Our solar-cell workshops still move wafer cassettes between process machines on hand trolleys.
We need an enclosed automated guided vehicle with two decks of two powered conveyor lanes each, which collects and delivers cassettes unattended.

1. Quantity: 150 a year. This is a middle-priced product.
2. Load: 300 kg, 75 kg on each lane. A lane takes a row of cassettes up to 1,000 mm long, 290 mm wide and 600 mm high.
3. Stations: cassettes cross at one end, in both directions, at 0.25 m/s or more. Transfer heights are 428 and 1,213 mm, and lane centres lie 184 mm either side of the vehicle's middle. Cassettes run on two runners 236 mm apart.
4. Size over everything: at most 1,600 mm long, 1,000 mm wide and 2,300 mm high.
5. Empty mass: at most 350 kg.
6. Travel: 1.5 m/s on level workshop floors, fully laden ramps up to 3°, and turns on the spot.
7. Energy: eight hours on a charge at our average draw of 275 W, from 51.2 V to match our chargers. It must recharge unattended at a station, and also from a hand charger.
8. Some cassettes drip. Catch the liquid, hold at least 1 litre on board, and let a station drain it. The surroundings are otherwise dry; IP20 is enough.
9. People: it must stop for a person standing or lying in its path, in either direction, and for anyone beside it as it turns. Emergency stops must be in reach on both sides.
10. Operators must see the cassettes from both sides and the rear, reach them from the rear, and read and command the vehicle on the spot.
11. A power failure must not let cassettes roll out.
12. Service: battery, drive wheel and scanners must be changeable without taking out the conveyors. A dead vehicle must be movable by hand.

**Design reasoning**

**What the stations and the ramp fix**

The transfer heights are fixed, so the vehicle needs no lift: four fixed lanes suffice. The estimated empty mass is 280 kg, so it weighs 580 kg laden. Three cases size it: climbing 3° laden, braking with the upper deck full, and 150 kg parked against the rear stops of one deck.

**Lanes above, batteries below**

The lower transfer height leaves an empty space over the floor plate. Two 14.1 kg packs lie there. A battery bay behind the lanes would take at least 180 mm of length, while a 1,000 mm row leaves only 134 to spare, so the vehicle would have to grow. The lanes therefore run nearly the whole 1,400 mm body, with 1,134 mm between front and rear buffers.

Each lane has two 20 mm toothed belts, one under each runner. Powered rollers at a 75 mm pitch would need about 17 a lane, each with bearings, and would stand in the way of the drips.

**Keeping the drive wheels on the floor**

Two drive wheels on the middle axis let it turn on the spot, with four castors 1,180 mm apart lengthwise. Rigidly mounted wheels would hang 590 × sin 1.5° = 15 mm clear at the foot of a 3° ramp. Each wheel therefore trails on a sprung arm, 250 mm behind its pivot, with ±4° or 17 mm of travel.

The spring gives 37 N/mm × 38 mm = 1,410 N. At 120 mm from the pivot that makes 1,410 × 120/250 = 677 N at the wheel, and the unit's weight brings it to about 770 N. More preload would improve grip but unload the castors. With 150 kg against the upper rear stops, I estimate that the front castors lift at 2.2 to 2.5 m/s², which is also about where the tyres slip. The servo drive therefore holds starts to the rated wheel torque, which gives 2 × 32/0.08 = 800 N, or 1.9 m/s² on 430 kg. That margin is thin, so the drive also limits starts to 1 m/s², which costs 0.7 s on the way to full speed. Castor lift must still be tested.

**Driving and stopping 580 kg**

- Climbing takes 580 × 9.81 × sin 3° = 298 N, plus 114 N of rolling drag at 2%. That is 16.5 N m on each 160 mm wheel.
- A 2.4 N m servo through a 15:1 planetary reducer is rated 32 N m at the wheel. The surplus accelerates the vehicle at 0.67 m/s² on the ramp.
- 3,000 rpm gives 200 rpm at the wheel, or 1.68 m/s.
- The 3 N m motor brakes hold 2 × 45/0.08 = 1,125 N; the tyres slip first, at 2 × 0.6 × 676 = 811 N, still well over the 298 N.

Braking forwards lightens a trailing wheel to 770 × 250/(250 + 0.6 × 58) = 676 N. At a grip of 0.6 that gives 2 × 0.6 × 676/580 = 1.4 m/s². I plan with 1.3, so a stop from 1.5 m/s takes 0.87 m, inside a 1.4 m scanner field. The 0.53 m left for reaction time must still be shown to suffice. Downhill at 3° only about 0.8 m/s² remains. A stop from 1.5 m/s would take 1.41 m there and outrun the field, so the computer holds the vehicle to 1 m/s on ramps, from which it stops in 0.63 m. The computer is no safety device, so the safety controller must enforce that limit or the field must grow.

**The load path from deck to castor**

The chassis is welded S235: a 4 mm floor, two 6 mm upright webs and a 4 mm channel over each castor pair. Each web's end is welded to a 10 mm pad over a castor, so the load reaches the web through the pad and not only through the channel.

The cabinet frame is welded tube. With 150 kg against the rear stops, one upper cross tube, 30 × 40 × 2, takes about 1.8 kN. That bends it with 185 N m, or about 80 N/mm² at its bolt holes. The 30 × 50 × 1.5 deck rails then see 61 N/mm², against a yield of 235. The lower cross tubes carry the whole cabinet past 18 mm bolt openings; their stress must still be worked out.

**Moving a cassette, and holding it**

75 kg at a friction of 0.25 asks 184 N, or 4.4 N m on a 30-tooth pulley. A 24 V gear motor gives 7 N m rated, and 120 rpm makes 0.3 m/s. One cross shaft drives both belts of a lane, so a cassette isn't skewed. The belts slide on polyethylene strips, each fixed by one screw and free to grow along a dovetail.

The drive has no brake; a gate at each lane's mouth holds the load. An actuator pulls the gate down, and its spring raises it when power fails. The moving load has ½ × 75 × 0.3² = 3.4 J. Two 80 N/mm buffers stop it with about 1.2 kN while the belt still pushes; I allow 1.5 kN.

**Catching the drips**

A stainless tray under each deck falls 8 mm in 650 towards a sump at the rear. The sump holds 78 × 698 × 36 mm, nearly 2 litres. The upper tray drains through a hose into the lower sump, and that one into a self-closing coupling at the rear.

**Seeing people**

The front scanner looks out 192 mm above the floor. The charging contacts take the low middle of the rear, so the rear scanner sits above them and scans at 265 mm, over a lying person. Reversing is held to 0.12 m/s, from which the vehicle stops in about 10 mm of the rubber edge's 17. Cameras watch the low rear and the flanks, but they aren't safety devices.

**Power, cables and hoses**

The packs give 2 × 27 Ah × 51.2 V = 2.76 kWh, ten hours at 275 W. Two contactors in series cut wheels, belts and gates. Of the loads, only the logic supply is fed ahead of them. The hand-charging socket has no contactor in its way, so flat packs can be woken.

Motor leads arch up from the electrical plate, which gives them slack for the arms' travel. Looms run aft along the webs and rise between tray and side rail, clear of the cassettes.

**Processes for 150 a year**

The volume doesn't pay for press tools or moulds, so nearly all pieces are laser-cut and bent sheet, sawn tube or machined bar. Covers above the chassis are 1.5 mm aluminium to save weight. The belt rail is the exception: 8 × 1.185 m × 150 is 1.4 km a year, which justifies an extrusion die. The camera hood, with its tilted cradle, is sintered nylon. Motors, reducers, castors, belts, bearings, packs, sensors and controllers are bought.

**Putting it together and getting back in**

Weld and coat the chassis, then raise the drive units into it against their springs. Fit castors and rear power gear, then bolt on the cabinet frame. Walls, roof, electrical plate, packs and trays follow, then end skirts and door. The lanes are built on a bench and slid in through the mouth; wall boxes and side skirts go on last.

A side skirt lifts off its keepers and magnets, which gives access to a pack, a drive wheel and the end skirts' screws. The scanners sit behind the end skirts. A jack bolt over each arm's tail lifts the drive wheel, so a dead vehicle rolls on its castors.

**Check against the brief**

1. Quantity: the processes suit it; the cost is still to be worked out.
2. Load: drives met, 4.4 of 7 N m a lane; frame not shown until the lower cross tubes are calculated. The row has 1,134 mm between buffers, 296 between guides and at least 662 of height.
3. Stations: heights met at 428 and 1,213 mm, lane centres at 184 and belts 236 apart; 0.3 m/s by calculation, over the 0.25 asked.
4. Size: met, 1,444 × 904 × 2,082 mm over bumpers, camera pods and antennas.
5. Mass: 280 kg is an estimate; to be weighed.
6. Travel: speed and climbing torque met by calculation. Braking, castor lift and turning laden on the spot are to be tested. On an uneven floor two diagonal castors can carry 2.1 kN each, which is already over a 200 kg rating. Two carry 2.8 kN each once the drive wheels of a laden vehicle are jacked up, and 3.2 kN if its empty mass reaches the 350 kg allowed. The castors are therefore specified for 350 kg, or 3.4 kN. Whether such castors are sold 100 mm high must still be checked.
7. Energy: met by calculation for new packs; ageing to 80% uses up the 20% in reserve. Station contacts and a hand-charging socket are drawn; charging unattended is to be tested.
8. Drips: capacity met, nearly 2 litres against 1; a station drains it through the rear coupling; IP20 to be tested.
9. People: missed in part. The rear scanner passes over a lying person and the middle of each flank has no safety scanner. Low speed, the rubber edges and the cameras reduce the risk but don't close the gap. Two safety scanners at diagonally opposite corners, both scanning at 192 mm, must replace the present pair and watch all four sides; their fields for turning and their room over the castors have to be worked out. Four emergency stops are in reach, two on each side.
10. Operators: met, with side windows that show 650 mm of a row, rear windows, a rear door, a screen and buttons. The outer 41 mm of a 290 mm cassette stand behind the door's jamb, so it can be reached but not drawn straight out.
11. Power failure: the gates spring up, except under a cassette that is just crossing the mouth, which only the belts' friction then holds; to be tested laden. Even on a floor that leans 1° a load pushes with only 75 × 9.81 × sin 1° = 13 N, while half its weight on the belts holds 37 N at a friction as low as 0.1. The gates rise only 20 mm above the belts, so the buyer must confirm that a cassette reaches lower between its runners.
12. Service: met for battery, drive wheel and front scanner. The rear scanner's outer screw lies right over the service panel, which must come off first, so that one is to be tried. A dead vehicle takes about 580 × 9.81 × 2% = 114 N to push on the level.

One more need is missed. The belt ends are open, so the belts may run only at a station. A safety switch that senses the station must release their power. Its place and range depend on the gap at which the vehicle docks, and each station needs a coded target for it; both have to be settled with the buyer. The flush latch on the right flank has no hatch behind it, and should get one or go; whether service needs a hatch there has to be worked out first.

**Still blind along its flanks**

The model that follows has neither the two corner scanners nor the station switch asked for above, and its latch is still without a hatch. All three hold up its release, and so do the safe speed limit on ramps, the open sums above and the check on the castors' height.

design.py (build123d, millimetres) builds the pieces and their assembly, and ends with product, the parts list, where each made piece names the folder of its shop programs. Its other words: bodies: what moves as one, the first standing still; joins: how the copies of a body hold; joints: a tree, each at 0 in the pose drawn; stops: copies that meet at the end of a range; couples: gears, screws, belts and cables; rolls: how it runs on the floor; springs: their two ends; cables: drawn only; order: each copy with the way it comes from, and how far; show: about six seconds of the product at work; along: threaded on before the wire is fixed; carries: the load of its use; yearly: how many are made in a year; spec: the ratings, loads, sizes and flows of such a product; drives: what moves each axis; tools: tool points with their payload. Part 1 of 5:

FILE: design.py
"""Two-deck cassette AGV: a differential-drive chassis under a glazed cabinet with four belt lanes. X points to the open end, Y to the left."""
import math
from collections import defaultdict

from build123d import *


# ---------------------------------------------------------------- body
LENGTH, WIDTH, HEIGHT, CORNER = 1400, 820, 2000, 90
NOSE, FLANK = LENGTH / 2, WIDTH / 2
CORNER_X, CORNER_Y = NOSE - CORNER, FLANK - CORNER  # centres of the rounded corners
SKIN, SEAM = 1.5, 0.5  # sheet of all covers, which is also their bend radius; play where two covers lap
EDGE_BREAK = 0.3  # all cut edges of large metal blanks are brushed to this radius before bending, welding and coating; they are drawn square
JOINT, SKIRT_SEAM = 4, 1.5  # the open joint between the chassis's covers and the cabinet's; the gap at each end of a side skirt
WALL_Y, EAVES = FLANK - SKIN, HEIGHT - SKIN  # inner faces of side skin and roof
WRAP_Y, LAP = 291, 12  # the side skins wrap round both ends as far as this, and the end panels lap behind them
FACE = NOSE - SKIN - SEAM  # outer face of the end panels
FRONT_GAP, REAR_GAP = (175, 230), (250, 307.5)  # scanner gaps, bottom and top
GAP_X, GAP_APEX = 260, (530, 55)  # the V-shaped wall of the front gap
STEP_X = (-140, -70)  # between these the skirt's top falls from the rear level to the front one
MOUTHS, MOUTH_ANGLE, MOUTH_R = ((372, 1092.5), (1157, 1900)), 30, 15  # the mouths reach 30 degrees into each corner
WINDOW_X, WINDOW_CUT, WINDOW_R = (-275, 375), (140, 184), 50
LOWER_WINDOW, UPPER_WINDOW = (454, 1100), (1262, 1817)
PANE, PANE_LAP, TAPE = 4, 12, 1
SCREEN_AT, SCREEN, SCREEN_CUT, SCREEN_DEEP = (-454, 1448), (267, 177), (250, 160), 36
SCREEN_TAPS = [(x, 0) for x in (-37.5, 37.5)]
BUTTONS, BUTTON_HOLE = [(-575 + 60 * k, 1329) for k in range(4)], 19.2  # for 19 mm push buttons
STOP_BUTTONS, CUP_D, CUP_DEEP = [(x, 1104) for x in (-482, 511)], 50, 30
LATCH_AT, LATCH, LATCH_CUT = (-536, 949), (35, 88), (29, 82)
BOX_X, BOX_Z, BOX_H, BOX_DEEP = (-588, -295), 1468, 376, 63.5  # the two boxes on the inner walls
BOX_STUDS = [(x, BOX_Z + s * (BOX_H / 2 + 14)) for x in (-560, -325) for s in (-1, 1)]
BOX_NOTCH, BACKPLATE_H, BACKPLATE_RISE = (-470, -342), 314, 10  # way for the cables; the plate that carries the units in the left box
BACKPLATE_STUDS = [(x, BOX_Z + s * (BACKPLATE_H / 2 + 15)) for x in (-560, -325) for s in (-1, 1)]
DUCT_X, DUCTS, DUCT_DEEP = (-450, -340), ((470, 1070), (1700, 1900)), 56
LINER_X, LINERS = (392, 415, 575, 674), ((400, 1070), (1185, 1945))
POD_TOP, POD_BOTTOM, POD_FLARE, POD_H, POD_TILT = (55, 30), (62, 42), 0.2, 52, 15  # half width and depth; its sides flare toward the wall
POD_SCREWS, POD_SCREW_Z, POD_CABLE, DRIVER_WAY = (-42, 42), 1979, 12, 9
HOOD_W, HOOD_H, HOOD_TILT, HOOD_EAR = 164, 51, 37, (684, 94)  # camera recess in the header
CAMERA_W, LOW_CAMERA_W, CAMERA_H, CAMERA_DEEP, LOW_CAMERA_Z = 110, 84, 28, 25, 105
CAMERA_TAPS = [(x, 0) for x in (-22.5, 22.5)]
ANTENNA_X, ANTENNA_Y = [-452 + 37 * k for k in range(4)], 335
LIGHT_X, LIGHT_Y, LIGHT_H, LIGHT_W = 520, 240, 15, 12  # ends and section of a corner light
LIGHT_TAIL, LIGHT_LAP = (300, 9), 3  # inboard of this y its window is only so high; the lens laps behind the skirt
BUMPER_X, BUMPER_Z, BUMPER_H, BUMPER_OUT = 440, 46.5, 27, 22
CARRIER = (5, 15)  # flat bar inside a bumper
DOOR_Y, DOOR_Z, DOOR_RIM, JAMB = 285, (375, 1897), 14, 16
DOOR_WINDOW, DOOR_WINDOW_Z = (470, 630, 25), (760, 1550)
HINGE_Y, HINGE_Z, HINGE_PITCH, HINGE_OUT, LOCK_AT = 286.5, (600, 1700), 30, 8, (-262, 1185)

# ---------------------------------------------------------------- chassis
CLEARANCE, FLOOR, WEB, PAD = 25, 4, 6, 10  # ground clearance and plate thicknesses
FLOOR_Z = CLEARANCE + FLOOR
WEB_Y, WEB_TOP, LINTEL = 234, 218, 270  # inner face of a long web; its height, and that over the packs
BRIDGE_X, BRIDGE_Y, BRIDGE_R = (430, 645), 372, 4
CASTOR_AT, CASTOR_H, CASTOR_D, CASTOR_TRAIL, CASTOR_HOLES = (590, 280), 100, 75, 30, (60, 88)
BRIDGE_Z = CASTOR_H + FLOOR
PAD_RIM, WEB_HORN, HORN_ARCH = 13, (155, 140), (20, 10)  # a castor pad beyond its screws; a web's height where it meets a bridge and at its tip; its arch over a screw: reach inward, height
PEDESTAL, PEDESTAL_WALL, PEDESTAL_R, PEDESTAL_X, DOWEL_Y = 40, 3, 4, 325, 29
PEDESTAL_Y = WEB_Y - PEDESTAL / 2
WHEEL_D, WHEEL_W, WHEEL_Y, HUB_D, HUB_BORE, HUB_WEB, HUB_PILOT = 160, 50, 320, 130, 116, 10, 30
AXLE_Z = WHEEL_D / 2
# The body stands on four castors that are bolted to the frame. Each drive wheel trails on a swing arm, and a coil spring presses it
ARM_Y, PIVOT_X, PIVOT_Z, SWING = 275, 250, 58, 4  # inner face of an arm, its pivot, and its travel in degrees, of which the foot or crest of a 3 degree ramp takes 3.5
PIN_D, PIN_HEAD, PIN_SCREW, BUSH_D, BUSH_L, BUSH_FLANGE, BOSS_D, BOSS_L = 20, (44, 5), 16, 23, 15, 1.5, 36, 80
BUSH_GRIP, BUSH_EASE = 0.06, 0.12  # as sold, a bush is so much over size outside and inside; its H7 seat closes the bore to 20 E10
END_PLAY, PIVOT_SHIM = 0.25, 2  # the shim is picked from 0.5 to 3.5 to suit the welded fork
BOSS_Y = WEB_Y + WEB + END_PLAY + BUSH_FLANGE
LUG_Y, LUG_W, LUG_TOP, LUG_NOTCH = BOSS_Y + BOSS_L + BUSH_FLANGE + PIVOT_SHIM + END_PLAY, 110, 138, 100
PIN_L = LUG_Y + WEB - WEB_Y + 4
ARM_MID, ARM_WAY, CASTOR_WAY = ARM_Y + PAD / 2, 22, 160  # an arm's middle plane; the openings for it and for a castor
ARM_BOX, ARM_BOX_X = (25, 50, 3, 4), (100, 280)  # a tube boxes the arm against side loads: width, height, wall, corner
SPRING_X, SPRING_Y, SPRING_Z = 130, WEB_Y + WEB / 2, FLOOR_Z + PAD  # the spring's foot; it stands in a window of the web
SPRING_WIRE, SPRING_D, SPRING_COILS, SPRING_FREE, SPRING_L = 8, 60, 8, 148, 110  # 37 N/mm, 1410 N as fitted
SPRING_PAD, SPRING_WAY, SPIGOT_D = 64, 76, 41
MUDGUARD, MUDGUARD_Y = (95, 186, 42), (291, 380)  # half length, height and cut corner
BUFFER_X, BUFFER_H, ARM_TOP, JACK_X, JACK_SEAT, JACK_L, JACK_Z, STOP_HOLES = 35, 20, 137, 335, 75, 60, 105, 14  # the arm's two stops, and its height there
STOP_Z = PIVOT_Z + (ARM_TOP - PIVOT_Z) / math.cos(math.radians(SWING)) + (PIVOT_X - BUFFER_X + 9) * math.tan(math.radians(SWING)) + BUFFER_H
JACK_TIP = PIVOT_Z + (JACK_SEAT - PIVOT_Z) / math.cos(math.radians(SWING)) + (JACK_X + 4 - PIVOT_X) * math.tan(math.radians(SWING))
NOSE_D, REDUCER_PCD, WHEEL_PCD, SERVO_PCD, RATIO = 80, 96, 44, 90, 15
REDUCER_BACK, REDUCER_OUT = -45, WHEEL_Y + WHEEL_W / 2 - HUB_WEB - ARM_Y
PACK, PACK_AT, PACK_TRAY, PACK_WAY = (180, 340, 190), (-208, 172), 1.5, 6  # each pack slides out sideways, with this room in the web's window
PACK_FOOT, PACK_HANDLE = (140, 16), (100, 32, 95)  # screws of its foot: pitch, distance from the case; its handle: width, reach, height
RIB_X, RIB, RIB_Z, LOOM_EDGE = (-340, 185), 3, (150, 300), 281  # ribs back the side covers and carry the looms
MAGNET, MAGNET_X, MAGNET_Z, RIB_FLANGE = (20, 6), 21, (70, 142), (50, 162)  # a side skirt hooks over three keepers and leans on four magnets
SKIRT_SENSOR_Z, SKIRT_SENSOR_GAP = sum(MAGNET_Z) / 2, 1.5  # its interlock
SKIRT_LIP, SKIRT_SCREW, SKIRT_TONGUE = 26, 16, 25  # the skirts' bottom flange and its screws, from the outer face; an end skirt's flange runs on behind the side skirt
KEEPER, END_KEEPERS, SIDE_KEEPERS = (5, 1.7, 10, 1.3), (-190, -80, 80, 190), (-385, -105, 150)  # shoulder screws in the floor: shoulder and head, each across and high
CARRIER_X, CARRIER_Y, BUMPER_LEAD_Y = 540, 250, 110
FRONT_SCANNER, REAR_SCANNER = (580, 125), (648, 198)  # distance from the centre, height of the base
SCANNER, SCANNER_BODY, SCANNER_H, SCANNER_TAPS = 80, 52, 95, [(-25, -25), (25, 25)]  # it scans 67 above its base: at 192 in front, at 265 behind
SCANNER_WAY = SCANNER / 2 + 3  # half the opening in deck and gap wall, through which a scanner slides inward
BRACKET = 3
FRONT_FOOT, REAR_FOOT, CAMERA_FOOT, FOOT_Y = 510, 572, 657, 22  # screws of the sensor brackets
PANEL_X, PANEL, PANEL_FOOT = 672, 2, (625, 60, 215)  # the service panel stands on the rear bridge, and stays when the skirt is drawn off
PANEL_SCREWS = [(PANEL_FOOT[0], s * y) for s in (-1, 1) for y in (PANEL_FOOT[1] + 25, PANEL_FOOT[2] - 15)]
FAN_AT, FAN_PITCH, FAN_WAY, WELL_Y, WELL_Z, WELL_DEEP = (240, 160), 71.5, 76, (104, 194), (116, 232), 24  # nothing hard stands within the bumper's travel
ISOLATOR_AT, RELEASE_AT, INLET_AT = [(sum(WELL_Y) / 2 + y, z) for y, z in ((0, 200), (23, 148), (-17, 148))]  # sunk in the well
INLET, COUPLING_AT = (28, 24), (300, 140)  # the hand charger's socket: thread, depth; the drain lies over a castor, away from the power gear
ISOLATOR_PITCH, WELL_X = 48, NOSE - WELL_DEEP
CHARGE_Z, CHARGE_BLOCK, CHARGE_PLATE, CHARGE_Y, CHARGE_SCREW = 160, (190, 50, 25), (60, 34, 5), 46, 86
CHARGE_POLES, LUG = [s * CHARGE_Y + k for s in (-1, 1) for k in (-15, 15)], (2, 12, 13)  # cable lug: palm, offset and length of its barrel
CONTACT_SLEEVE = (10, 30)  # takes the current and the screw's force from plate to lug, past the plastic
SPEAKER_AT, SPEAKER_PITCH = (392, -335), 53
PLATE_X, PLATE_Y, PLATE_Z = (88, 466), 188, BRIDGE_Z + BRACKET  # the electrical plate is a drawer that comes out over the front bridge
BULKHEAD, PLATE_TONGUE = (84, 2, 120), (110, 60, 16)  # its two tongues rest in a bulkhead: x, thickness, height; y, width, length
PLATE_SCREWS = [(PLATE_X[1] - 12, y) for y in (-80, 80)]
# Electrical units: centres, and the pitch of their two mounting ears
DRIVE_AT, DRIVE_EARS = (165, 0), (0, 206)
CONVERTER_AT, CONVERTER_EARS = [(165, -150), (165, 150)], (90, 0)
COMPUTER_AT, COMPUTER_EARS = (315, -98), (0, 166)
SAFETY_AT, SAFETY_EARS = (315, 35), (130, 0)
POWER_BOARD_AT, POWER_BOARD = (375, 135), (120, 80)  # at the front of the plate, where its fuses are in reach
IMU_AT, IMU_EARS = (480, -300), (0, 52)
FUSE_AT, FUSE_EARS = (-372, -320), (96, 0)  # on the floor behind the right skirt
CONTACTOR_AT, CONTACTOR_EARS = [(-485, -160), (-485, -80), (-485, 110)], (58, 0)
RESISTOR_AT, RESISTOR_EARS = (-560, -170), (0, 62)
PRECHARGE_FUSE_AT, PRECHARGE_FUSE_EARS = (-560, -85), (0, 62)
BELT_DRIVER_AT, BELT_DRIVER_EARS = [(-545 + 68 * k, 1390) for k in range(4)], (0, 104)  # on the backplate, as x and z
IO_BOARD_AT, IO_BOARD = (-505, 1510), (150, 90)
SWITCH_AT, SWITCH_EARS = (-362, 1510), (0, 92)
CLIENT_AT, CLIENT_EARS = (-420, 1595), (176, 0)
BOARD, BOARD_EDGE, STANDOFF = 1.6, 5, 8

# ---------------------------------------------------------------- cabinet frame
TUBE, TUBE_H, CROSS_H, TUBE_WALL, RAIL_WALL, TUBE_R = 30, 50, 40, 2, 1.5, 3  # heights of rails and of ties and cross tubes; rails and ties have the thinner wall
STUD_HEAD, NUT_WAY = (23, 1), 20  # bonded studs leave no mark on the skins
POST_X, POST_Y = 607, WALL_Y - STUD_HEAD[1] - TUBE / 2
RAIL_X, TIE_Y, CROSS_Y = POST_X - TUBE / 2, POST_Y - TUBE / 2, 400  # half lengths
DECKS = (347, 1132)  # top of the cross tubes
STUD_X, TIE_SCREWS, ROOF_SCREWS = (-540, -180, 180, 540), (-240, -80, 80, 240), (-480, -160, 160, 480)
RIVET_NUT = {4: (6, 6.9, 0.5, 10, 4.5), 6: (9, 9.9, 0.6, 13.9, 6.5)}  # hole, head, its height, length under it, thread
COVER_LIFT, TRAY_LIFT = RIVET_NUT[4][2], RIVET_NUT[6][2]  # covers and trays are clamped on the rivet nuts' heads
RAIL_Z = (*[z + TUBE_H / 2 for z in DECKS], EAVES - COVER_LIFT - TUBE_H / 2)
TRAY, TRAY_X, TRAY_Y, TRAY_RIM, TRAY_LIP, SEAL, SEAL_D = 1, (-640, 692), 350, 28, 24, 1, 11  # SEAL: a bonded seal on the tray at each bolt
LANE_LIFT, TRAY_RISE = 12, 8  # the lanes stand on spacers, and a tray lies so much higher on the front cross tube than on the rear one
TRAY_FALL = TRAY_RISE / (2 * PEDESTAL_X)
TRAY_GRIP = TRAY + SEAL_D * TRAY_FALL  # what the sloping sheet takes up under a seal
LIP_SEAL = (FACE - SKIN + 0.2 - TRAY_X[1], 8)  # a 6 mm foam strip, squeezed between a tray's lip and the panel in front of it
SUMP_X, SUMP, TRAY_SHELF = (-590, -510), 38, (6, 3)  # a short sump with upright walls: of its 2 litres it keeps 1.3 at 3 m/s2
DRAIN_AT, DRAIN_THREAD, DRAIN_L, HOSE_D, HOSE_BORE = (-575, -336), 16, 30, 10, 7  # the trays' outlets
HOSE_SEAT, BARB_D, HOSE_CLIP, HOLDER_Z = 12, 8, (6, 0.6), (500, 780)  # a hose ends so far from a fitting's flange; its clip: width, band
HOLDER_JAWS = (4, 8)  # a hose holder's reach ahead of the hose's axis, and its mouth
STRIKE_Y, STRIKE_H, DOOR_BUFFER_Y, DOOR_SENSOR_Y, DOOR_SQUEEZE = (-272, -190), 34, -252, -215, 0.5  # the door closes on a buffer and an interlock
DOOR_SENSOR, DOOR_SENSOR_GAP, DOOR_TARGET = (18, 45), 2, 36  # thread and length; it faces a square of steel on the door

# ---------------------------------------------------------------- a lane: z = 0 is the pulleys' axis
LANE_Y, LANE_Z, BELT_Y, BELT_W = 184, 40, 118, 20  # LANE_Z: above the crossbars' feet
TOOTH_PITCH, TEETH, LONG_TEETH, SHORT_TEETH, BELT_BACKING = 5, 30, 530, 66, 2
PITCH_R = TEETH * TOOTH_PITCH / (2 * math.pi)
BELT_LAND, BELT_TOOTH, BELT_BACK = 0.4, 1.2, 0.5  # T5 section about the pitch line
IDLER_X = 660
SHAFT_X = IDLER_X - (LONG_TEETH - TEETH) * TOOTH_PITCH / 2
MOTOR_Z, MOTOR_Y, MOTOR_PCD, MOTOR_PILOT, MOTOR_BRACKET, MOTOR_SLIDE = -8, 46, 45, 32, 5, 2
MOTOR_SPAN = (SHORT_TEETH - TEETH) * TOOTH_PITCH / 2
MOTOR_X = SHAFT_X + math.sqrt(MOTOR_SPAN ** 2 - MOTOR_Z ** 2)
BEAM_W, BEAM_Z, BEAM_WALL, BEAM_TOP, BEAM_WEB, BEAM_X = 25, (-20, 15), 2.5, 4, 9, (-560, 625)  # belt rail
BEAM_IN, BEAM_OUT = BELT_Y - BEAM_W / 2, BELT_Y + BEAM_W / 2
STRIP_TOP, STRIP_LIP, STRIP_SCREW, STRIP_SINK = 22.2, 24.5, 0, 0.7  # one screw, whose head lies below the belt's teeth
DOVETAIL, DOVETAIL_PLAY = (9, 12, 3), 0.2  # root, top, height: a wear strip grows along it both ways from its screw
BAR, BAR_TOP, BAR_X, POSTED_X, SENSED_X = 15, 10, (-PEDESTAL_X, 60, PEDESTAL_X, 490), (-PEDESTAL_X, 60, 490), (-PEDESTAL_X, 60, 490)
BAR_THREAD, BAR_BOLT_Y, BAR_CABLE, PHOTOCELL_Y, PHOTOCELL_TAPS, PHOTOCELL_Z = 18, 78, (-42, -15, 24), 42, (-12.7, 12.7), 2
SPINE, JUNCTION_X, JUNCTION_PITCH = (25, 5), -200, 90
GUIDE_IN, GUIDE_W, GUIDE_Z, GUIDE_X, GUIDE_LEAD, GUIDE_GROOVE = 148, 20, (25, 50), (-565, 685), (120, 15), 470
GUIDE_WIDE, GUIDE_ENDS = 28, (-505, 590)  # beyond these x a guide is wider, for its flare and its end posts
POST_ANGLE = (35, 35, 5, 25)  # guide post: legs, wall, length
BLOCK_X, BLOCK, BLOCK_H, NOSE_BOLTS, COVER_TAPS = (585, 682), 40, 36, (597, 615), (606, 642)
PLATE_H, NOSE_PLATE, TAIL_PLATE, TAIL_BORE = 44, 8, 10, 22
TAIL_BOLTS, TAIL_DOWELS, TAIL_DOWEL, MOTOR_BOLTS = (-525, -475), (-550, -455), (5, 16), (-428, -395)
DOWEL_SLOT = (7, 5.04)  # the rear dowel places a tail plate; the front one only keeps it level, in a slot of this length and width
IDLER_W, IDLER_BORE, AXLE_D, AXLE_ROOT, AXLE_IN, TAKE_UP, TAKE_UP_SLOT = 23, 15, 8, 11, 38, 5, 6
IDLER_FLOAT = 0.4  # the axle's journal is so much longer than bearings, spacer and shim
JACK_Y = 12  # from a nose block's middle: the outer screw pulls the axle and tensions the belt, the inner one pushes and sets it square
IDLER_BEARING, SHAFT_BEARING = (8, 19, 6, 11.5), (12, 28, 8, 17.1)  # 698 and 6001: bore, outside, width, inner ring
SEAT_GRIP = 0.01  # the outer rings are pressed into M7 seats
SHAFT_D, SHAFT_PLAY, PULLEY_HUB, PULLEY_L, PULLEY_MID, KEY = 12, 0.02, 10, 34.5, 22, (4, 16)
PULLEY_Y, STAGE_Y = BELT_Y - PULLEY_MID, 55  # hub ends of the belt pulleys and of the motor stage
COVER, COVER_X, COVER_Y, LIP_X, LIP_W = 2, (480, 680), 104, 689, 84
NOSE_CELL = (663, 49)
COVER_Z = BLOCK_H / 2
GATE_X, GATE, GATE_W, GATE_STROKE, GATE_FLOAT, ACTUATOR_X, ACTUATOR_PITCH = 596, 8, 60, 25, 2.25, 627, 46
GATE_GUIDE_X, GATE_GUIDE_Z, GATE_SLOT, GATE_NOTCH = 580, (-11, 14), 9, (609, 37)  # the guide takes the load's push; the gate floats on the actuator's rod
# Two buffers on the gate stop 75 kg from 0.3 m/s in 8 mm with 1.5 kN at most, which bends its blade to a quarter of the yield.
GATE_BUFFER_Y, GATE_TONGUE, GATE_POCKET_Z = 16, 3, 0  # lowered, they lie in a pocket of the guide
HANDSHAKE_SCREWS, HANDSHAKE_Z = (-22, 22), -16
STOP_BAR, STOP_BAR_Z, BUFFER_Y = (15, 25), 32, 70  # rear stop

X, Y, Z = Vector(1, 0, 0), Vector(0, 1, 0), Vector(0, 0, 1)
SIDES = {"left": 1, "right": -1}
THREAD = {3: 0.5, 4: 0.7, 5: 0.8, 6: 1, 8: 1.25, 10: 1.5}
CLEAR = {3: 3.4, 4: 4.5, 5: 5.5, 6: 6.6, 8: 9, 10: 11}
SUNK_HEAD = {4: 8.96, 5: 11.2}
CLINCH_HOLE, STANDOFF_HOLE = 5.4, 4.2  # for M4 clinch nuts and M3 clinch standoffs
LOW, HIGH = (Align.CENTER, Align.CENTER, Align.MIN), (Align.CENTER, Align.CENTER, Align.MAX)


# ---------------------------------------------------------------- modelling aids
def level(z):
    """Sketch plane in x and y."""
    return Plane.XY.offset(z)


def lengthwise(y):
    """Sketch plane in x and z."""
    return Plane.XZ.offset(-y)


def crosswise(x):
    """Sketch plane in y and z."""
    return Plane.YZ.offset(x)


def block(x0, x1, y0, y1, z0, z1, mode=Mode.ADD):
    """A box between its limits."""
    with Locations(((x0 + x1) / 2, (y0 + y1) / 2, (z0 + z1) / 2)):
        Box(abs(x1 - x0), abs(y1 - y0), abs(z1 - z0), mode=mode)


def disc(d, z0, z1, mode=Mode.ADD):
    """A cylinder on the z axis."""
    with Locations((0, 0, (z0 + z1) / 2)):
        Cylinder(d / 2, abs(z1 - z0), mode=mode)


def bore(d, spots, way, depth, mode=Mode.SUBTRACT):
    """Round holes from each spot along way."""
    with Locations(*[Plane(spot, z_dir=way) for spot in spots]):
        Cylinder(d / 2, depth, align=LOW, mode=mode)


def blind_tap(d, spots, way, depth):
    """Tapped holes, drilled three pitches deeper than their thread."""
    bore(d, spots, way, depth)
    bore(d - THREAD[d], spots, way, depth + 3 * THREAD[d])


def countersink(d, spots, way, depth, sink=0):
    """Clearance holes with the cone of an ISO 10642 head, which lies sink below the face."""
    bore(CLEAR[d], spots, way, depth)
    with Locations(*[Plane(spot, z_dir=way) for spot in spots]):
        Cone(SUNK_HEAD[d] / 2 + sink, d / 2, (SUNK_HEAD[d] - d) / 2 + sink, align=LOW, mode=Mode.SUBTRACT)


def ring(pcd, count, start=0, z=0):
    """Points on a bolt circle."""
    return [(pcd / 2 * math.cos(a), pcd / 2 * math.sin(a), z) for a in (math.radians(start + 360 * k / count) for k in range(count))]


def grid(at, pitch):
    """Points at the corners of a rectangle, or at the ends of a line if one pitch is 0."""
    return sorted({(at[0] + i * pitch[0] / 2, at[1] + j * pitch[1] / 2) for i in (-1, 1) for j in (-1, 1)})


def board_holes(at, size):
    return grid(at, (size[0] - 2 * BOARD_EDGE, size[1] - 2 * BOARD_EDGE)) + grid(at, (0, size[1] - 2 * BOARD_EDGE))


def outline(points, radii=()):
    """A polygon; a point's radius, if it has one, rounds that corner."""
    corners = [Vector(*p) for p in points]
    if sum(a.cross(b).Z for a, b in zip(corners, corners[1:] + corners[:1])) < 0:
        corners, radii = corners[::-1], radii[::-1]
    with BuildSketch() as face:
        Polygon(*corners, align=None)
        for corner, r in zip(corners, radii):
            if r:
                fillet(face.vertices().sort_by_distance(corner)[0], r)
    return face.sketch


def bent(path, t, r):
    """Section of a folded sheet: the path runs along one face, with the metal on its left; r is the inside radius of every bend, or of each."""
    path = [Vector(*p) for p in path]
    radii = r if isinstance(r, list) else [r] * (len(path) - 2)
    left = [Z.cross((b - a).normalized()) for a, b in zip(path, path[1:])]
    other = [p + (m + n) * (t / (1 + m.dot(n))) for p, m, n in zip(path, left[:1] + left, left + left[-1:])]
    outer = [m.cross(n).Z > 0 for m, n in zip(left, left[1:])]
    near = [0, *[q + t * o for q, o in zip(radii, outer)], 0]
    far = [0, *[q + t * (not o) for q, o in zip(radii, outer)], 0]
    return outline([tuple(p)[:2] for p in path + other[::-1]], near + far[::-1])


def fold(plane, path, t, r, way, length, mode=Mode.ADD):
    """Adds a folded section, drawn on plane, over length."""
    extrude(plane * bent(path, t, r), amount=length, dir=way, mode=mode)


def slab(plane, face, way, length, mode=Mode.ADD):
    """Adds or cuts an outline, drawn on plane, over length."""
    extrude(plane * face, amount=length, dir=way, mode=mode)


def rounded(u0, u1, v0, v1, r):
    return outline([(u0, v0), (u1, v0), (u1, v1), (u0, v1)], [r] * 4)


def slot(u, v, length, width, angle=0):
    with BuildSketch() as face:
        with Locations((u, v)):
            SlotOverall(length, width, rotation=angle)
    return face.sketch


def turned(profile):
    """Adds a body of revolution about z from its points as radius and z."""
    revolve(Plane.XZ * outline(profile), Axis.Z)


def box_tube(w, h, length, wall=TUBE_WALL, r=TUBE_R, plane=Plane.YZ):
    """Adds a rectangular tube, centred on the plane."""
    with BuildSketch(plane) as section:
        RectangleRounded(w, h, r)
        RectangleRounded(w - 2 * wall, h - 2 * wall, max(r - wall, 0.5), mode=Mode.SUBTRACT)
    extrude(section.sketch, amount=length / 2, both=True)


# ---------------------------------------------------------------- chassis frame, welded
def skirt_screws(x0):
    """The two screws in the tongues of an end skirt that begins at x0."""
    return [(x0 - SKIRT_TONGUE + 10, s * (FLANK - SKIRT_SCREW)) for s in (-1, 1)]


SKIRT_SCREWS = skirt_screws(GAP_X) + [(-x, y) for x, y in skirt_screws(BUMPER_X)]
KEEPERS = [(s * (NOSE - SKIRT_SCREW), y) for s in (-1, 1) for y in END_KEEPERS] + [(x, s * (FLANK - SKIRT_SCREW)) for s in (-1, 1) for x in SIDE_KEEPERS]
CASTORS = grid((0, 0), (2 * CASTOR_AT[0], 2 * CASTOR_AT[1]))
PEDESTALS = grid((0, 0), (2 * PEDESTAL_X, 2 * PEDESTAL_Y))
PACK_SCREWS = grid((PACK_AT[0], 0), (PACK_FOOT[0], 2 * (PACK_AT[1] + PACK_FOOT[1]) + PACK[1]))
SPEAKER_SCREWS = grid(SPEAKER_AT, (SPEAKER_PITCH, SPEAKER_PITCH))
EARTH_AT = (-370, 330)


def make_floor():
    web, bay, spine, near, far = WEB_Y + WEB, WHEEL_D / 2 + 10, 58, ARM_MID - ARM_WAY / 2, ARM_MID + ARM_WAY / 2
    half, boss, tail, box = SPRING_WAY / 2, ARM_BOX_X[1] + 5 - PIVOT_X, JACK_X + 20, far + ARM_BOX[0]
    spring = [(SPRING_X - half, web), (SPRING_X - half, SPRING_Y - half), (SPRING_X + half, SPRING_Y - half), (SPRING_X + half, web)]
    arm = [(PIVOT_X + boss, web), (PIVOT_X + boss, near), (tail, near), (tail, far), (PIVOT_X + boss, far), (PIVOT_X + boss, LUG_Y), (PIVOT_X - boss, LUG_Y), (PIVOT_X - boss, box)]
    room = [(52, spine), (52, web), *spring, *arm, (bay, box), (bay, FLANK), (-bay, FLANK), (-bay, web), (-52, web), (-52, spine)]  # for a drive unit; its wheel comes off sideways
    with BuildPart() as floor:
        with BuildSketch(level(CLEARANCE)):
            RectangleRounded(LENGTH - 10, WIDTH - 10, CORNER - 5)
            for s in (-1, 1):
                add(outline([(x, s * y) for x, y in room], [3] * len(room)), mode=Mode.SUBTRACT)
            with Locations(*CASTORS):
                Circle(CASTOR_WAY / 2, mode=Mode.SUBTRACT)
            with Locations(*grid((0, 0), (sum(BRIDGE_X), 0))):  # windows under the bridges
                RectangleRounded(BRIDGE_X[1] - BRIDGE_X[0] - 30, 340, 20, mode=Mode.SUBTRACT)
            with Locations(SPEAKER_AT):  # grille
                with GridLocations(11, 0, 4, 1):
                    SlotOverall(38, 6, rotation=90, mode=Mode.SUBTRACT)
        extrude(amount=FLOOR)
        taps = SKIRT_SCREWS + KEEPERS + grid((0, 0), (2 * CAMERA_FOOT, 2 * FOOT_Y)) + grid(FUSE_AT, FUSE_EARS) + [EARTH_AT]
        for d, spots in ((3, SPEAKER_SCREWS), (4, taps), (5, PACK_SCREWS)):
            bore(d, [(x, y, FLOOR_Z) for x, y in spots], -Z, FLOOR)
    return floor.part


def castor_bridge(end, taps):
    """A channel across the front (1) or rear (-1) of the floor, which carries two castors and has M4 holes at taps."""
    x0, x1 = sorted(end * x for x in BRIDGE_X)
    with BuildPart() as bridge:
        fold(lengthwise(-BRIDGE_Y), [(x1, FLOOR_Z), (x1, BRIDGE_Z), (x0, BRIDGE_Z), (x0, FLOOR_Z)], FLOOR, BRIDGE_R, Y, 2 * BRIDGE_Y)
        for x, y in grid((end * CASTOR_AT[0], 0), (0, 2 * CASTOR_AT[1])):  # the wheels swivel through an arch in the outer leg
            slab(crosswise(x), rounded(y - 62, y + 62, 0, CASTOR_D + 5, 10), X * end, CASTOR_WAY, Mode.SUBTRACT)
            bore(10, [(*spot, BRIDGE_Z) for spot in grid((x, y), CASTOR_HOLES)], -Z, FLOOR + 1)
        bore(4, [(x, y, BRIDGE_Z) for x, y in taps], -Z, FLOOR + 1)
    return bridge.part


def make_front_bridge():
    return castor_bridge(1, grid(IMU_AT, IMU_EARS) + grid((FRONT_FOOT, 0), (0, 2 * FOOT_Y)) + PLATE_SCREWS)


def make_rear_bridge():
    gear = grid(PRECHARGE_FUSE_AT, PRECHARGE_FUSE_EARS) + grid(RESISTOR_AT, RESISTOR_EARS) + [p for at in CONTACTOR_AT for p in grid(at, CONTACTOR_EARS)]
    return castor_bridge(-1, gear + grid((-REAR_FOOT, 0), (0, 2 * FOOT_Y)) + [(-x, y) for x, y in PANEL_SCREWS])


def make_castor_pad():
    with BuildPart() as pad:
        with BuildSketch():
            RectangleRounded(CASTOR_HOLES[0] + 2 * PAD_RIM, CASTOR_HOLES[1] + 2 * PAD_RIM, 10)
            RectangleRounded(CASTOR_HOLES[0] - 2 * PAD_RIM, CASTOR_HOLES[1] - 2 * PAD_RIM, 10, mode=Mode.SUBTRACT)
        extrude(amount=PAD)
        bore(8, [(x, y, PAD) for x, y in grid((0, 0), CASTOR_HOLES)], -Z, PAD)
    return pad.part


def make_web():
    """Each end reaches over a bridge, arches over a castor's screw, and is fillet-welded all round on the castor pad."""
    end, post, way = BRIDGE_X[0], PEDESTAL_X + PEDESTAL / 2, PACK[0] / 2 + PACK_WAY
    screw, seat, (reach, rise) = CASTOR_AT[0] - CASTOR_HOLES[0] / 2, BRIDGE_Z + PAD, HORN_ARCH
    heel, toe, tip = screw - reach, screw + PAD_RIM, screw + CASTOR_HOLES[0] - PAD_RIM
    foot = [(end, FLOOR_Z), (end, BRIDGE_Z), (heel, BRIDGE_Z), (heel, seat + rise), (toe, seat + rise), (toe, seat), (tip, seat), (tip, WEB_HORN[1]), (end, WEB_HORN[0])]
    bends = [0, 0, 0, 12, 8, 0, 0, 10, 0]
    top = [(post + 25, 165), (post + 5, WEB_TOP), (-50, WEB_TOP), (PACK_AT[0] + way + 10, LINTEL), (3 - post, LINTEL), (3 - post, WEB_TOP), (-post - 5, WEB_TOP), (-post - 25, 165)]
    arches = [(0, 52, 146, 12), (SPRING_X, SPRING_WAY / 2, SPRING_Z + SPRING_L + PAD, 5), (PACK_AT[0], way, FLOOR_Z + PACK[2] + PACK_WAY, 5)]  # for servo, spring and pack: x, half width, top, corner
    with BuildPart() as web:
        slab(lengthwise(0), outline(foot + top + [(-x, z) for x, z in foot[::-1]], bends + [20, 4, 20, 20, 5, 3, 3, 20] + bends[::-1]), Y, WEB)
        for x, half, high, r in arches:
            slab(lengthwise(0), rounded(x - half, x + half, 0, high, r), Y, WEB, Mode.SUBTRACT)
        bore(PIN_D, [(PIVOT_X, 0, PIVOT_Z)], Y, WEB)
    return web.part


def make_pivot_lug():
    """A U whose cheek stands on the floor and whose legs reach over the arm to the web; drawn for the left, about the pivot."""
    half, root = LUG_W / 2, WEB_Y + WEB - LUG_Y
    with BuildPart() as lug:
        fold(level(FLOOR_Z - PIVOT_Z), [(half, root), (half, WEB), (-half, WEB), (-half, root)], WEB, 8, Z, LUG_TOP - FLOOR_Z)
        for s in (-1, 1):
            slab(lengthwise(root), rounded(s * (half - 17), s * LUG_W, -PIVOT_Z, LUG_NOTCH - PIVOT_Z, 2), Y, WEB - root, Mode.SUBTRACT)
        bore(PIN_D, [(0, 0, 0)], Y, WEB)
        bore(5, [(0, 0, PIN_SCREW)], Y, WEB)
    return lug.part


def make_mudguard():
    half, top, cut = MUDGUARD
    side, width = [(half, FLOOR_Z), (half, top - cut), (half - cut, top)], MUDGUARD_Y[1] - MUDGUARD_Y[0]
    with BuildPart() as guard:
        fold(lengthwise(-width / 2), side + [(-x, z) for x, z in side[::-1]], SKIN, SKIN, Y, width)
    return guard.part


def make_bulkhead():
    """It shuts the electrics off from the motors' opening, and carries the electrical plate's rear end."""
    (x, thick, top), (y, width, _) = BULKHEAD, PLATE_TONGUE
    with BuildPart() as bulkhead:
        slab(crosswise(x), outline([(-PLATE_Y, FLOOR_Z), (PLATE_Y, FLOOR_Z), (PLATE_Y, top), (-PLATE_Y, top)], [0, 0, 8, 8]), X, thick)
        for s in (-1, 1):
            block(x, x + thick, s * y - width / 2 - 1, s * y + width / 2 + 1, BRIDGE_Z, PLATE_Z + SEAM, Mode.SUBTRACT)
    return bulkhead.part


def make_stop_bracket():
    """Tapped for a buffer or a jack bolt."""
    root = WEB_Y + WEB - ARM_MID
    with BuildPart() as bracket:
        slab(level(0), outline([(-35, root), (35, root), (30, 12), (-30, 12)], [0, 0, 8, 8]), Z, PAD)
        bore(6, [(STOP_HOLES, 0, 0)], Z, PAD)
        bore(10, [(-STOP_HOLES, 0, 0)], Z, PAD)
    return bracket.part


def make_rib():
    """Drawn for the left side; the loom is tied to the holes along its upright edge, and its flange takes two magnets and a skirt sensor."""
    (z0, z1), (f0, f1), root, edge, seat = RIB_Z, RIB_FLANGE, WEB_Y + WEB, WALL_Y - JOINT, WALL_Y - MAGNET[1]
    relief = seat - 10
    corners = [(root, z0), (LOOM_EDGE + 25, z0), (relief - 22, f0), (relief, f0), (relief, f1 + 6), (edge, f1 + 6), (edge, REAR_GAP[0] + 25), (LOOM_EDGE, z1), (LOOM_EDGE, z0 + 55), (root, z0 + 55)]
    with BuildPart() as rib:
        with BuildSketch(crosswise(-RIB / 2)):
            add(outline(corners, [0, 10, 5, 0, 2, 3, 5, 5, 8, 0]))
            add(rounded(LOOM_EDGE + 25, edge - 22, FRONT_GAP[0], REAR_GAP[0] + 5, 15), mode=Mode.SUBTRACT)
            with Locations((LOOM_EDGE + 9, REAR_GAP[0])):
                with GridLocations(0, 22, 1, 4):
                    Circle(2.5, mode=Mode.SUBTRACT)
        extrude(amount=RIB)
        fold(level(f0), [(MAGNET_X + 15, seat), (-RIB / 2, seat), (-RIB / 2, relief - 5)], RIB, RIB, Z, f1 - f0)
        bore(CLEAR[5], [(MAGNET_X, seat, z) for z in MAGNET_Z], -Y, RIB)
        bore(DOOR_SENSOR[0] + 0.4, [(MAGNET_X, seat, SKIRT_SENSOR_Z)], -Y, RIB)
    return rib.part


PEDESTAL_H = DECKS[0] - CROSS_H - PAD - FLOOR_Z


def make_pedestal():
    with BuildPart() as tube:
        box_tube(PEDESTAL, PEDESTAL, PEDESTAL_H, PEDESTAL_WALL, PEDESTAL_R, Plane.XY)
        bore(6, [(-PEDESTAL / 2, 0, 20 - PEDESTAL_H / 2)], X, 4)  # vent
    return tube.part


def pedestal_pad(thick):
    with BuildPart() as pad:
        slab(level(0), rounded(-27, 27, -24, DOWEL_Y + 13, 5), Z, thick)
        bore(10, [(0, 0, thick)], -Z, thick)
        bore(8, [(0, DOWEL_Y, thick)], -Z, thick)
    return pad.part


def make_pedestal_pad():
    """All four are faced to one height over the floor once the chassis is welded."""
    return pedestal_pad(PAD)


# ---------------------------------------------------------------- drive unit: z runs outward along the axle, x up
def make_swing_arm():
    heel, tail, low, waist = -58, JACK_X + 14, CLEARANCE + 2, PIVOT_Z + 30
    top = [(heel, ARM_TOP), (BUFFER_X + 25, ARM_TOP), (PIVOT_X - LUG_W / 2 - 5, waist), (PIVOT_X + 25, waist), (JACK_X - 20, JACK_SEAT), (tail, JACK_SEAT)]
    bottom = [(tail, JACK_SEAT - 28), (PIVOT_X + 30, low), (heel, low)]
    with BuildPart() as arm:
        with BuildSketch():  # x forward, y up, about the axle
            add(outline([(x, z - AXLE_Z) for x, z in top + bottom], [45, 20, 60, 20, 20, 4, 8, 20, 45]))
            with Locations((PIVOT_X, PIVOT_Z - AXLE_Z)):
                Circle(BOSS_D / 2 + 0.15, mode=Mode.SUBTRACT)
            Circle(NOSE_D / 2, mode=Mode.SUBTRACT)
        extrude(amount=PAD)
        bore(CLEAR[6], ring(REDUCER_PCD, 6), Z, PAD)
    return arm.part


def make_arm_box():
    """Welded along the arm's outer face and round the boss; drawn about the middle of its length."""
    (w, h, wall, r), (x0, x1) = ARM_BOX, ARM_BOX_X
    with BuildPart() as tube:
        box_tube(w, h, x1 - x0, wall, r)
        bore(BOSS_D, [(PIVOT_X - (x0 + x1) / 2, -w / 2, 0)], Y, w)
    return tube.part


def make_spring_pad():
    """One is welded to the arm by its straight edge, the other under the top of the web's window."""
    half, root = SPRING_PAD / 2, ARM_Y - SPRING_Y
    with BuildPart() as pad:
        slab(level(0), outline([(-half, root), (-half, -half), (half, -half), (half, root)], [0, 28, 28, 0]), Z, PAD)
    return pad.part


def make_spring_spigot():
    """Plug-welded on a pad, it centres one end of the spring."""
    with BuildPart() as spigot:
        disc(SPIGOT_D, 0, PAD)
        disc(18, 0, PAD, Mode.SUBTRACT)
    return spigot.part


def make_wheel_spring():
    with BuildPart() as spring:
        disc(SPRING_D, 0, SPRING_L)
        disc(SPRING_D - 2 * SPRING_WIRE, 0, SPRING_L, Mode.SUBTRACT)
    return spring.part


def make_pivot_boss():
    r, b = BOSS_D / 2, BUSH_D / 2
    with BuildPart() as boss:
        turned([(b + 0.5, 0), (r - 0.5, 0), (r, 0.5), (r, BOSS_L - 0.5), (r - 0.5, BOSS_L), (b + 0.5, BOSS_L), (b, BOSS_L - 0.5), (b, 0.5)])
    return boss.part


PIN_PLAY = 0.05


def make_pivot_pin():
    """A screw through its head holds it in the lug and keeps it from turning."""
    r, head, high = (PIN_D - PIN_PLAY) / 2, PIN_HEAD[0] / 2, PIN_HEAD[1]
    with BuildPart() as pin:
        turned([(0, high), (head - 0.5, high), (head, high - 0.5), (head, 0), (r, 0), (r, 1 - PIN_L), (r - 1, -PIN_L), (0, -PIN_L)])
        bore(CLEAR[5], [(PIN_SCREW, 0, 0)], Z, high)
    return pin.part


def make_wheel_hub():
    r, b, p, top = HUB_D / 2, HUB_BORE / 2, HUB_PILOT / 2, HUB_WEB
    low = top - WHEEL_W
    with BuildPart() as hub:
        turned([(p + 0.5, 0), (b, 0), (b, low + 1), (b + 1, low), (r - 1, low), (r, low + 1), (r, top - 1), (r - 1, top), (p, top), (p, 0.5)])
        bore(CLEAR[6], ring(WHEEL_PCD, 6), Z, HUB_WEB)
    return hub.part


# ---------------------------------------------------------------- chassis fittings
PACK_Z = FLOOR_Z + PACK_TRAY


def make_battery_tray():
    """A channel through both webs, in which the packs slide."""
    x0, x1, y = PACK_AT[0] - PACK[0] / 2 - 3, PACK_AT[0] + PACK[0] / 2 + 3, PACK_SCREWS[-1][1] + 12
    with BuildPart() as tray:
        fold(lengthwise(-y), [(x0, FLOOR_Z + 16), (x0, FLOOR_Z), (x1, FLOOR_Z), (x1, FLOOR_Z + 16)], PACK_TRAY, PACK_TRAY, Y, 2 * y)
        for s in (-1, 1):
            slab(level(FLOOR_Z), rounded(x0 + 30, x1 - 30, s * 20, s * (y - 45), 15), Z, PACK_TRAY, Mode.SUBTRACT)
        bore(CLEAR[5], [(x, y, FLOOR_Z) for x, y in PACK_SCREWS], Z, PACK_TRAY)
    return tray.part


PLATE_UNITS = grid(DRIVE_AT, DRIVE_EARS) + [p for at in CONVERTER_AT for p in grid(at, CONVERTER_EARS)] + grid(COMPUTER_AT, COMPUTER_EARS) + grid(SAFETY_AT, SAFETY_EARS)


def make_electrical_plate():
    (x0, x1), (y, width, length) = PLATE_X, PLATE_TONGUE
    half = [(x0, width / 2), (x0 - length / 2, width / 2), (x0 - length, width / 2 - 5)]
    with BuildPart() as plate:
        slab(level(BRIDGE_Z), rounded(x0, x1, -PLATE_Y, PLATE_Y, 8), Z, BRACKET)
        for s in (-1, 1):  # tongues with a lead-in
            slab(level(BRIDGE_Z), outline([(x, s * y + k * v) for k in (1, -1) for x, v in half[::k]]), Z, BRACKET)
        for d, spots in ((CLEAR[4], PLATE_SCREWS), (CLINCH_HOLE, PLATE_UNITS), (STANDOFF_HOLE, board_holes(POWER_BOARD_AT, POWER_BOARD))):
            bore(d, [(*spot, BRIDGE_Z) for spot in spots], Z, BRACKET)
    return plate.part


def scanner_bracket(foot, scanner):
    """A Z that stands on a castor bridge and carries a scanner, drawn for the front end."""
    (x, top), web = scanner, scanner[0] - SCANNER / 2 - 14
    with BuildPart() as bracket:
        fold(lengthwise(-35), [(foot - 10, BRIDGE_Z), (web + BRACKET, BRIDGE_Z), (web + BRACKET, top - BRACKET), (x + SCANNER / 2, top - BRACKET)], BRACKET, BRACKET, Y, 70)
        bore(CLEAR[4], [(foot, s * FOOT_Y, BRIDGE_Z) for s in (-1, 1)], Z, BRACKET)
        bore(CLEAR[4], [(x + u, v, top) for u, v in SCANNER_TAPS], -Z, BRACKET)
    return bracket.part


def make_front_scanner_bracket():
    return scanner_bracket(FRONT_FOOT, FRONT_SCANNER)


def make_rear_scanner_bracket():
    return scanner_bracket(REAR_FOOT, REAR_SCANNER)


LOW_CAMERA_X = NOSE - 2 - CAMERA_DEEP


def make_camera_bracket():
    with BuildPart() as bracket:
        fold(lengthwise(-35), [(CAMERA_FOOT - 7, FLOOR_Z), (LOW_CAMERA_X, FLOOR_Z), (LOW_CAMERA_X, LOW_CAMERA_Z + 18)], BRACKET, BRACKET, Y, 70)
        bore(CLEAR[4], [(CAMERA_FOOT, s * FOOT_Y, FLOOR_Z) for s in (-1, 1)], Z, BRACKET)
        bore(CLEAR[4], [(LOW_CAMERA_X, y, LOW_CAMERA_Z) for y, _ in CAMERA_TAPS], -X, BRACKET)
        bore(14, [(LOW_CAMERA_X, 0, LOW_CAMERA_Z)], -X, BRACKET)
    return bracket.part


# ---------------------------------------------------------------- skirts; both ends are drawn facing +x
def end_path(x, out=0):
    """The outline of one end from x on, out beyond the covers' outer face."""
    return [(x, -FLANK - out), (NOSE + out, -FLANK - out), (NOSE + out, FLANK + out), (x, FLANK + out)]


CARRIER_SCREWS = [((CARRIER_X, s * FLANK, BUMPER_Z), Y * s) for s in (-1, 1)] + [((NOSE, s * CARRIER_Y, BUMPER_Z), X) for s in (-1, 1)]

def end_skirt(x0, top):
    """It slides on level: the end flange goes under four keepers, and each side flange ends in a tongue for one screw."""
    hem, (tail, slim), lid = FLOOR_Z + 2 * SKIN, LIGHT_TAIL, top - SKIN
    sill = lid - LIGHT_H + 1
    with BuildPart() as skirt:
        fold(level(hem), end_path(x0), SKIN, CORNER - SKIN, Z, top - SKIN - hem)
        for s in (-1, 1):  # bottom flanges, and the window of a light
            lip = [(s * (FLANK - SKIRT_LIP), FLOOR_Z), (s * FLANK, FLOOR_Z), (s * FLANK, hem + 5)]
            fold(crosswise(x0 + 10), lip[::s], SKIN, SKIN, X, CORNER_X - 20 - x0)
            slab(level(FLOOR_Z), rounded(x0 - SKIRT_TONGUE, x0 + 20, s * (FLANK - SKIRT_LIP), s * (FLANK - 6), 4), Z, SKIN)
            fold(lengthwise(s * 60), [(NOSE - SKIRT_LIP, FLOOR_Z), (NOSE, FLOOR_Z), (NOSE, hem + 5)], SKIN, SKIN, Y * s, CORNER_Y - 70)
            slab(lengthwise(s * FLANK), outline([(LIGHT_X, lid), (LIGHT_X + lid - sill, sill), (NOSE, sill), (NOSE, lid)]), -Y * s, CORNER, Mode.SUBTRACT)
            window = [(LIGHT_Y, lid), (LIGHT_Y + slim, lid - slim), (tail, lid - slim), (tail + 10, sill), (CORNER_Y, sill), (CORNER_Y, lid)]
            slab(crosswise(NOSE), outline([(s * y, z) for y, z in window]), -X, SKIN, Mode.SUBTRACT)
        bore(CLEAR[4], [(x, y, FLOOR_Z) for x, y in skirt_screws(x0)], Z, SKIN)
        edge, half = NOSE - SKIRT_LIP, KEEPER[0] / 2 + SEAM
        notch = [(edge, half + 3), (edge + 4, half), (NOSE - SKIRT_SCREW + half, half)]
        for y in END_KEEPERS:
            slab(level(FLOOR_Z), outline([(x, y + k * v) for k in (1, -1) for x, v in notch[::k]], [0, 0, 2, 2, 0, 0]), Z, SKIN, Mode.SUBTRACT)
        for spot, out in CARRIER_SCREWS:
            bore(CLEAR[4], [spot], -out, SKIN)
        bore(7, [(NOSE, BUMPER_LEAD_Y, BUMPER_Z)], -X, SKIN)
        slab(crosswise(NOSE), rounded(-LOW_CAMERA_W / 2 - 1, LOW_CAMERA_W / 2 + 1, LOW_CAMERA_Z - CAMERA_H / 2 - 1, LOW_CAMERA_Z + CAMERA_H / 2 + 1, 2), -X, SKIN, Mode.SUBTRACT)
    return skirt.part


def make_front_skirt():
    return end_skirt(GAP_X, FRONT_GAP[0])


FAN_SCREWS = [p for s in (-1, 1) for p in grid((s * FAN_AT[0], FAN_AT[1]), (FAN_PITCH, FAN_PITCH))[::3]]
ISOLATOR_SCREWS, CHARGE_SCREWS = grid(ISOLATOR_AT, (ISOLATOR_PITCH, 0)), grid((0, CHARGE_Z), (2 * CHARGE_SCREW, 0))


def make_rear_skirt():
    with BuildPart() as skirt:
        add(end_skirt(BUMPER_X, REAR_GAP[0]))
        with BuildSketch(crosswise(NOSE)):  # fan grilles, the well, the drain, and windows 4 clear of the charging plates
            with Locations(*[(s * FAN_AT[0], FAN_AT[1]) for s in (-1, 1)]):
                with GridLocations(0, 8, 1, 8):
                    SlotOverall(56, 5)
            add(rounded(WELL_Y[0] + 4, WELL_Y[1] - 4, WELL_Z[0] + 4, WELL_Z[1] - 4, 4))
            with Locations(*[(s * CHARGE_Y, CHARGE_Z) for s in (-1, 1)]):
                RectangleRounded(CHARGE_PLATE[0] + 8, CHARGE_PLATE[1] + 8, 8)
            with Locations(COUPLING_AT):
                Circle(12)
        extrude(amount=-SKIN, mode=Mode.SUBTRACT)
    return skirt.part


def make_rear_well():
    """A collar behind the rear skirt, round isolator, brake release and charging socket."""
    (y0, y1), (z0, z1), back, rim, edge = WELL_Y, WELL_Z, WELL_X - SKIN, NOSE - SKIN, 2 * SKIN
    with BuildPart() as well:
        fold(level(z0 + edge), [(rim, y1), (back, y1), (back, y0), (rim, y0)], SKIN, SKIN, Z, z1 - z0 - 2 * edge)
        fold(lengthwise(y0 + edge), [(rim, z1), (back, z1), (back, z0), (rim, z0)], SKIN, SKIN, Y, y1 - y0 - 2 * edge)
        slab(crosswise(back), rounded(y0 + 8, y1 - 8, z0 + 8, z1 - 8, 5), X, SKIN, Mode.SUBTRACT)
    return well.part


def make_service_panel():
    """It carries fans, charging block, isolator, brake release, charging socket and drain coupling."""
    (x, inner, outer), low, back = PANEL_FOOT, BRIDGE_Z + 12, PANEL_X - PANEL
    fan, fan_top, middle = FAN_AT[0] + 44, FAN_AT[1] + 44, CHARGE_Z + 28
    edge = [(-fan, low), (-inner, low), (-inner, low + 10), (inner, low + 10), (inner, low), (COUPLING_AT[0] + 18, low), (COUPLING_AT[0] + 18, COUPLING_AT[1] + 18), (fan, fan_top), (WELL_Y[1], fan_top),
            (WELL_Y[1], WELL_Z[1]), (WELL_Y[0], WELL_Z[1]), (WELL_Y[0], middle), (-WELL_Y[1], middle), (-WELL_Y[1], fan_top), (-fan, fan_top)]
    holes = ((32, [ISOLATOR_AT]), (BUTTON_HOLE, [RELEASE_AT]), (INLET[0] + 0.4, [INLET_AT]), (DRAIN_THREAD + 0.4, [COUPLING_AT]),
             (FAN_WAY, grid((0, FAN_AT[1]), (2 * FAN_AT[0], 0))), (CLEAR[4], ISOLATOR_SCREWS + FAN_SCREWS), (CLINCH_HOLE, CHARGE_SCREWS))
    with BuildPart() as panel:
        slab(crosswise(back), outline(edge, [3, 0, 3, 3, 0] + [3] * 10), X, PANEL)
        for s in (-1, 1):
            fold(lengthwise(s * inner), [(x - 10, BRIDGE_Z), (PANEL_X, BRIDGE_Z), (PANEL_X, low)], PANEL, PANEL, Y * s, outer - inner)
        slab(crosswise(back), rounded(10 - CHARGE_SCREW, CHARGE_SCREW - 10, CHARGE_Z - 19, CHARGE_Z + 19, 6), X, PANEL, Mode.SUBTRACT)  # clear of the poles' nuts and lugs
        for d, spots in holes:
            bore(d, [(back, y, z) for y, z in spots], X, PANEL)
        bore(CLEAR[4], [(*spot, BRIDGE_Z) for spot in PANEL_SCREWS], Z, PANEL)
    return panel.part


def side_skirt(side):
    x0, x1, hem, short = SKIRT_SEAM - BUMPER_X, GAP_X - SKIRT_SEAM, FLOOR_Z + 2 * SKIN, SKIRT_TONGUE + 3
    with BuildPart() as skirt:
        fold(crosswise(x0 + short), [(FLANK - SKIRT_LIP, FLOOR_Z), (FLANK, FLOOR_Z), (FLANK, hem + 5)], SKIN, SKIN, X, x1 - x0 - 2 * short)
        bore(KEEPER[2] + 1, [(x, FLANK - SKIRT_SCREW, FLOOR_Z) for x in SIDE_KEEPERS], Z, SKIN)
        slab(lengthwise(WALL_Y), outline([(x0, hem), (x1, hem), (x1, FRONT_GAP[0]), (STEP_X[1], FRONT_GAP[0]), (STEP_X[0], REAR_GAP[0]), (x0, REAR_GAP[0])]), Y, SKIN)
        if side < 0:
            mirror(skirt.part, Plane.XZ, Mode.REPLACE)
    return skirt.part


def make_left_skirt():
    return side_skirt(1)


def make_right_skirt():
    return side_skirt(-1)


def gap_path(y, back=0):
    """The V of the front gap, from side to side."""
    slope = (GAP_APEX[0] - GAP_X) / (FLANK - GAP_APEX[1])
    x = GAP_X + slope * (FLANK - y) - back
    return [(x, -y), (GAP_APEX[0] - back, -GAP_APEX[1]), (GAP_APEX[0] - back, GAP_APEX[1]), (x, y)]


def scanner_way(scanner):
    """The notch in a deck, open to the inside."""
    return rounded(scanner[0] - SCANNER, scanner[0] + SCANNER / 2 + 2, -SCANNER_WAY, SCANNER_WAY, 3)


def make_front_deck():
    with BuildPart() as deck:
        slab(level(FRONT_GAP[0]), outline(end_path(GAP_X), [0, CORNER, CORNER, 0]), -Z, SKIN)
        edge = gap_path(FLANK - 20, 14)
        slab(level(FRONT_GAP[0]), outline([(GAP_X - 1, edge[0][1]), *edge, (GAP_X - 1, edge[-1][1])]), -Z, SKIN, Mode.SUBTRACT)
        slab(level(FRONT_GAP[0]), scanner_way(FRONT_SCANNER), -Z, SKIN, Mode.SUBTRACT)
    return deck.part


def make_front_gap_wall():
    with BuildPart() as wall:
        fold(level(FRONT_GAP[0]), gap_path(WALL_Y - JOINT), SKIN, 2, Z, FRONT_GAP[1] - FRONT_GAP[0] - JOINT)
        block(GAP_APEX[0] - SKIN, GAP_APEX[0], -SCANNER_WAY, SCANNER_WAY, FRONT_GAP[0], FRONT_SCANNER[1] + SCANNER_H + 2, Mode.SUBTRACT)
    return wall.part


def make_rear_deck():
    with BuildPart() as deck:
        slab(level(REAR_GAP[0]), outline(end_path(BUMPER_X), [0, CORNER, CORNER, 0]), -Z, SKIN)
        slab(level(REAR_GAP[0]), rounded(BUMPER_X - 20, CORNER_X - 12, 25 - FLANK, FLANK - 25, 10), -Z, SKIN, Mode.SUBTRACT)
        slab(level(REAR_GAP[0]), scanner_way(REAR_SCANNER), -Z, SKIN, Mode.SUBTRACT)
    return deck.part


def make_rear_gap_wall():
    with BuildPart() as wall:
        block(CORNER_X - SKIN, CORNER_X, JOINT - WALL_Y, WALL_Y - JOINT, REAR_GAP[0], REAR_GAP[1] - JOINT)
        block(CORNER_X - SKIN, CORNER_X, -SCANNER_WAY, SCANNER_WAY, REAR_GAP[0], REAR_SCANNER[1] + SCANNER_H + 4, Mode.SUBTRACT)
    return wall.part


def light_path(inset=0):
    inset += SKIN + 0.1
    return [(NOSE - inset, LIGHT_Y - LIGHT_LAP), (NOSE - inset, FLANK - inset), (LIGHT_X - LIGHT_LAP, FLANK - inset)]


def make_light_lens():
    with BuildPart() as lens:
        fold(level(-LIGHT_H / 2), light_path(), LIGHT_W, CORNER - SKIN - LIGHT_W, Z, LIGHT_H)
    return lens.part


def make_bumper_carrier():
    with BuildPart() as carrier:
        fold(level(BUMPER_Z - CARRIER[1] / 2), end_path(BUMPER_X + 10, CARRIER[0]), CARRIER[0], CORNER, Z, CARRIER[1])
        for spot, out in CARRIER_SCREWS:
            bore(4, [spot], out, CARRIER[0])
        bore(5.5, [(NOSE, BUMPER_LEAD_Y, BUMPER_Z)], X, CARRIER[0])
    return carrier.part


def make_charging_block():
    length, width, thick = CHARGE_BLOCK
    with BuildPart() as pad:
        Box(length, width, thick, align=LOW)
        bore(CLEAR[5], [(x, 0, 0) for x in CHARGE_POLES[1:3]], Z, thick)
        bore(CONTACT_SLEEVE[0] + 0.2, [(x, 0, 0) for x in CHARGE_POLES[::3]], Z, thick)
        countersink(4, [(s * CHARGE_SCREW, 0, thick) for s in (-1, 1)], -Z, thick)
    return pad.part


def make_charging_plate():
    length, width, thick = CHARGE_PLATE
    with BuildPart() as plate:
        with BuildSketch():
            RectangleRounded(length, width, 4)
        extrude(amount=thick)
        countersink(5, [(x - CHARGE_Y, 0, thick) for x in CHARGE_POLES[2:]], -Z, thick)
    return plate.part


# ---------------------------------------------------------------- cabinet frame, welded
FRONT_POST_Z, REAR_POST_Z = FRONT_GAP[1] + SKIN, REAR_GAP[1] + SKIN


def make_front_post():
    with BuildPart() as post:
        box_tube(TUBE, TUBE, EAVES - FRONT_POST_Z, plane=Plane.XY)
    return post.part


def make_rear_post():
    with BuildPart() as post:
        box_tube(TUBE, TUBE, EAVES - REAR_POST_Z, plane=Plane.XY)
    return post.part


def make_deck_rail():
    """The holes for the skin's studs are drilled in the welded frame, through the template in which the studs are bonded."""
    with BuildPart() as rail:
        box_tube(TUBE, TUBE_H, 2 * RAIL_X, RAIL_WALL)
        bore(CLEAR[8], [(x, TUBE / 2, 0) for x in STUD_X], -Y, 2 * TUBE_WALL)
        bore(NUT_WAY, [(x, -TUBE / 2, 0) for x in STUD_X], Y, 2 * TUBE_WALL)
    return rail.part
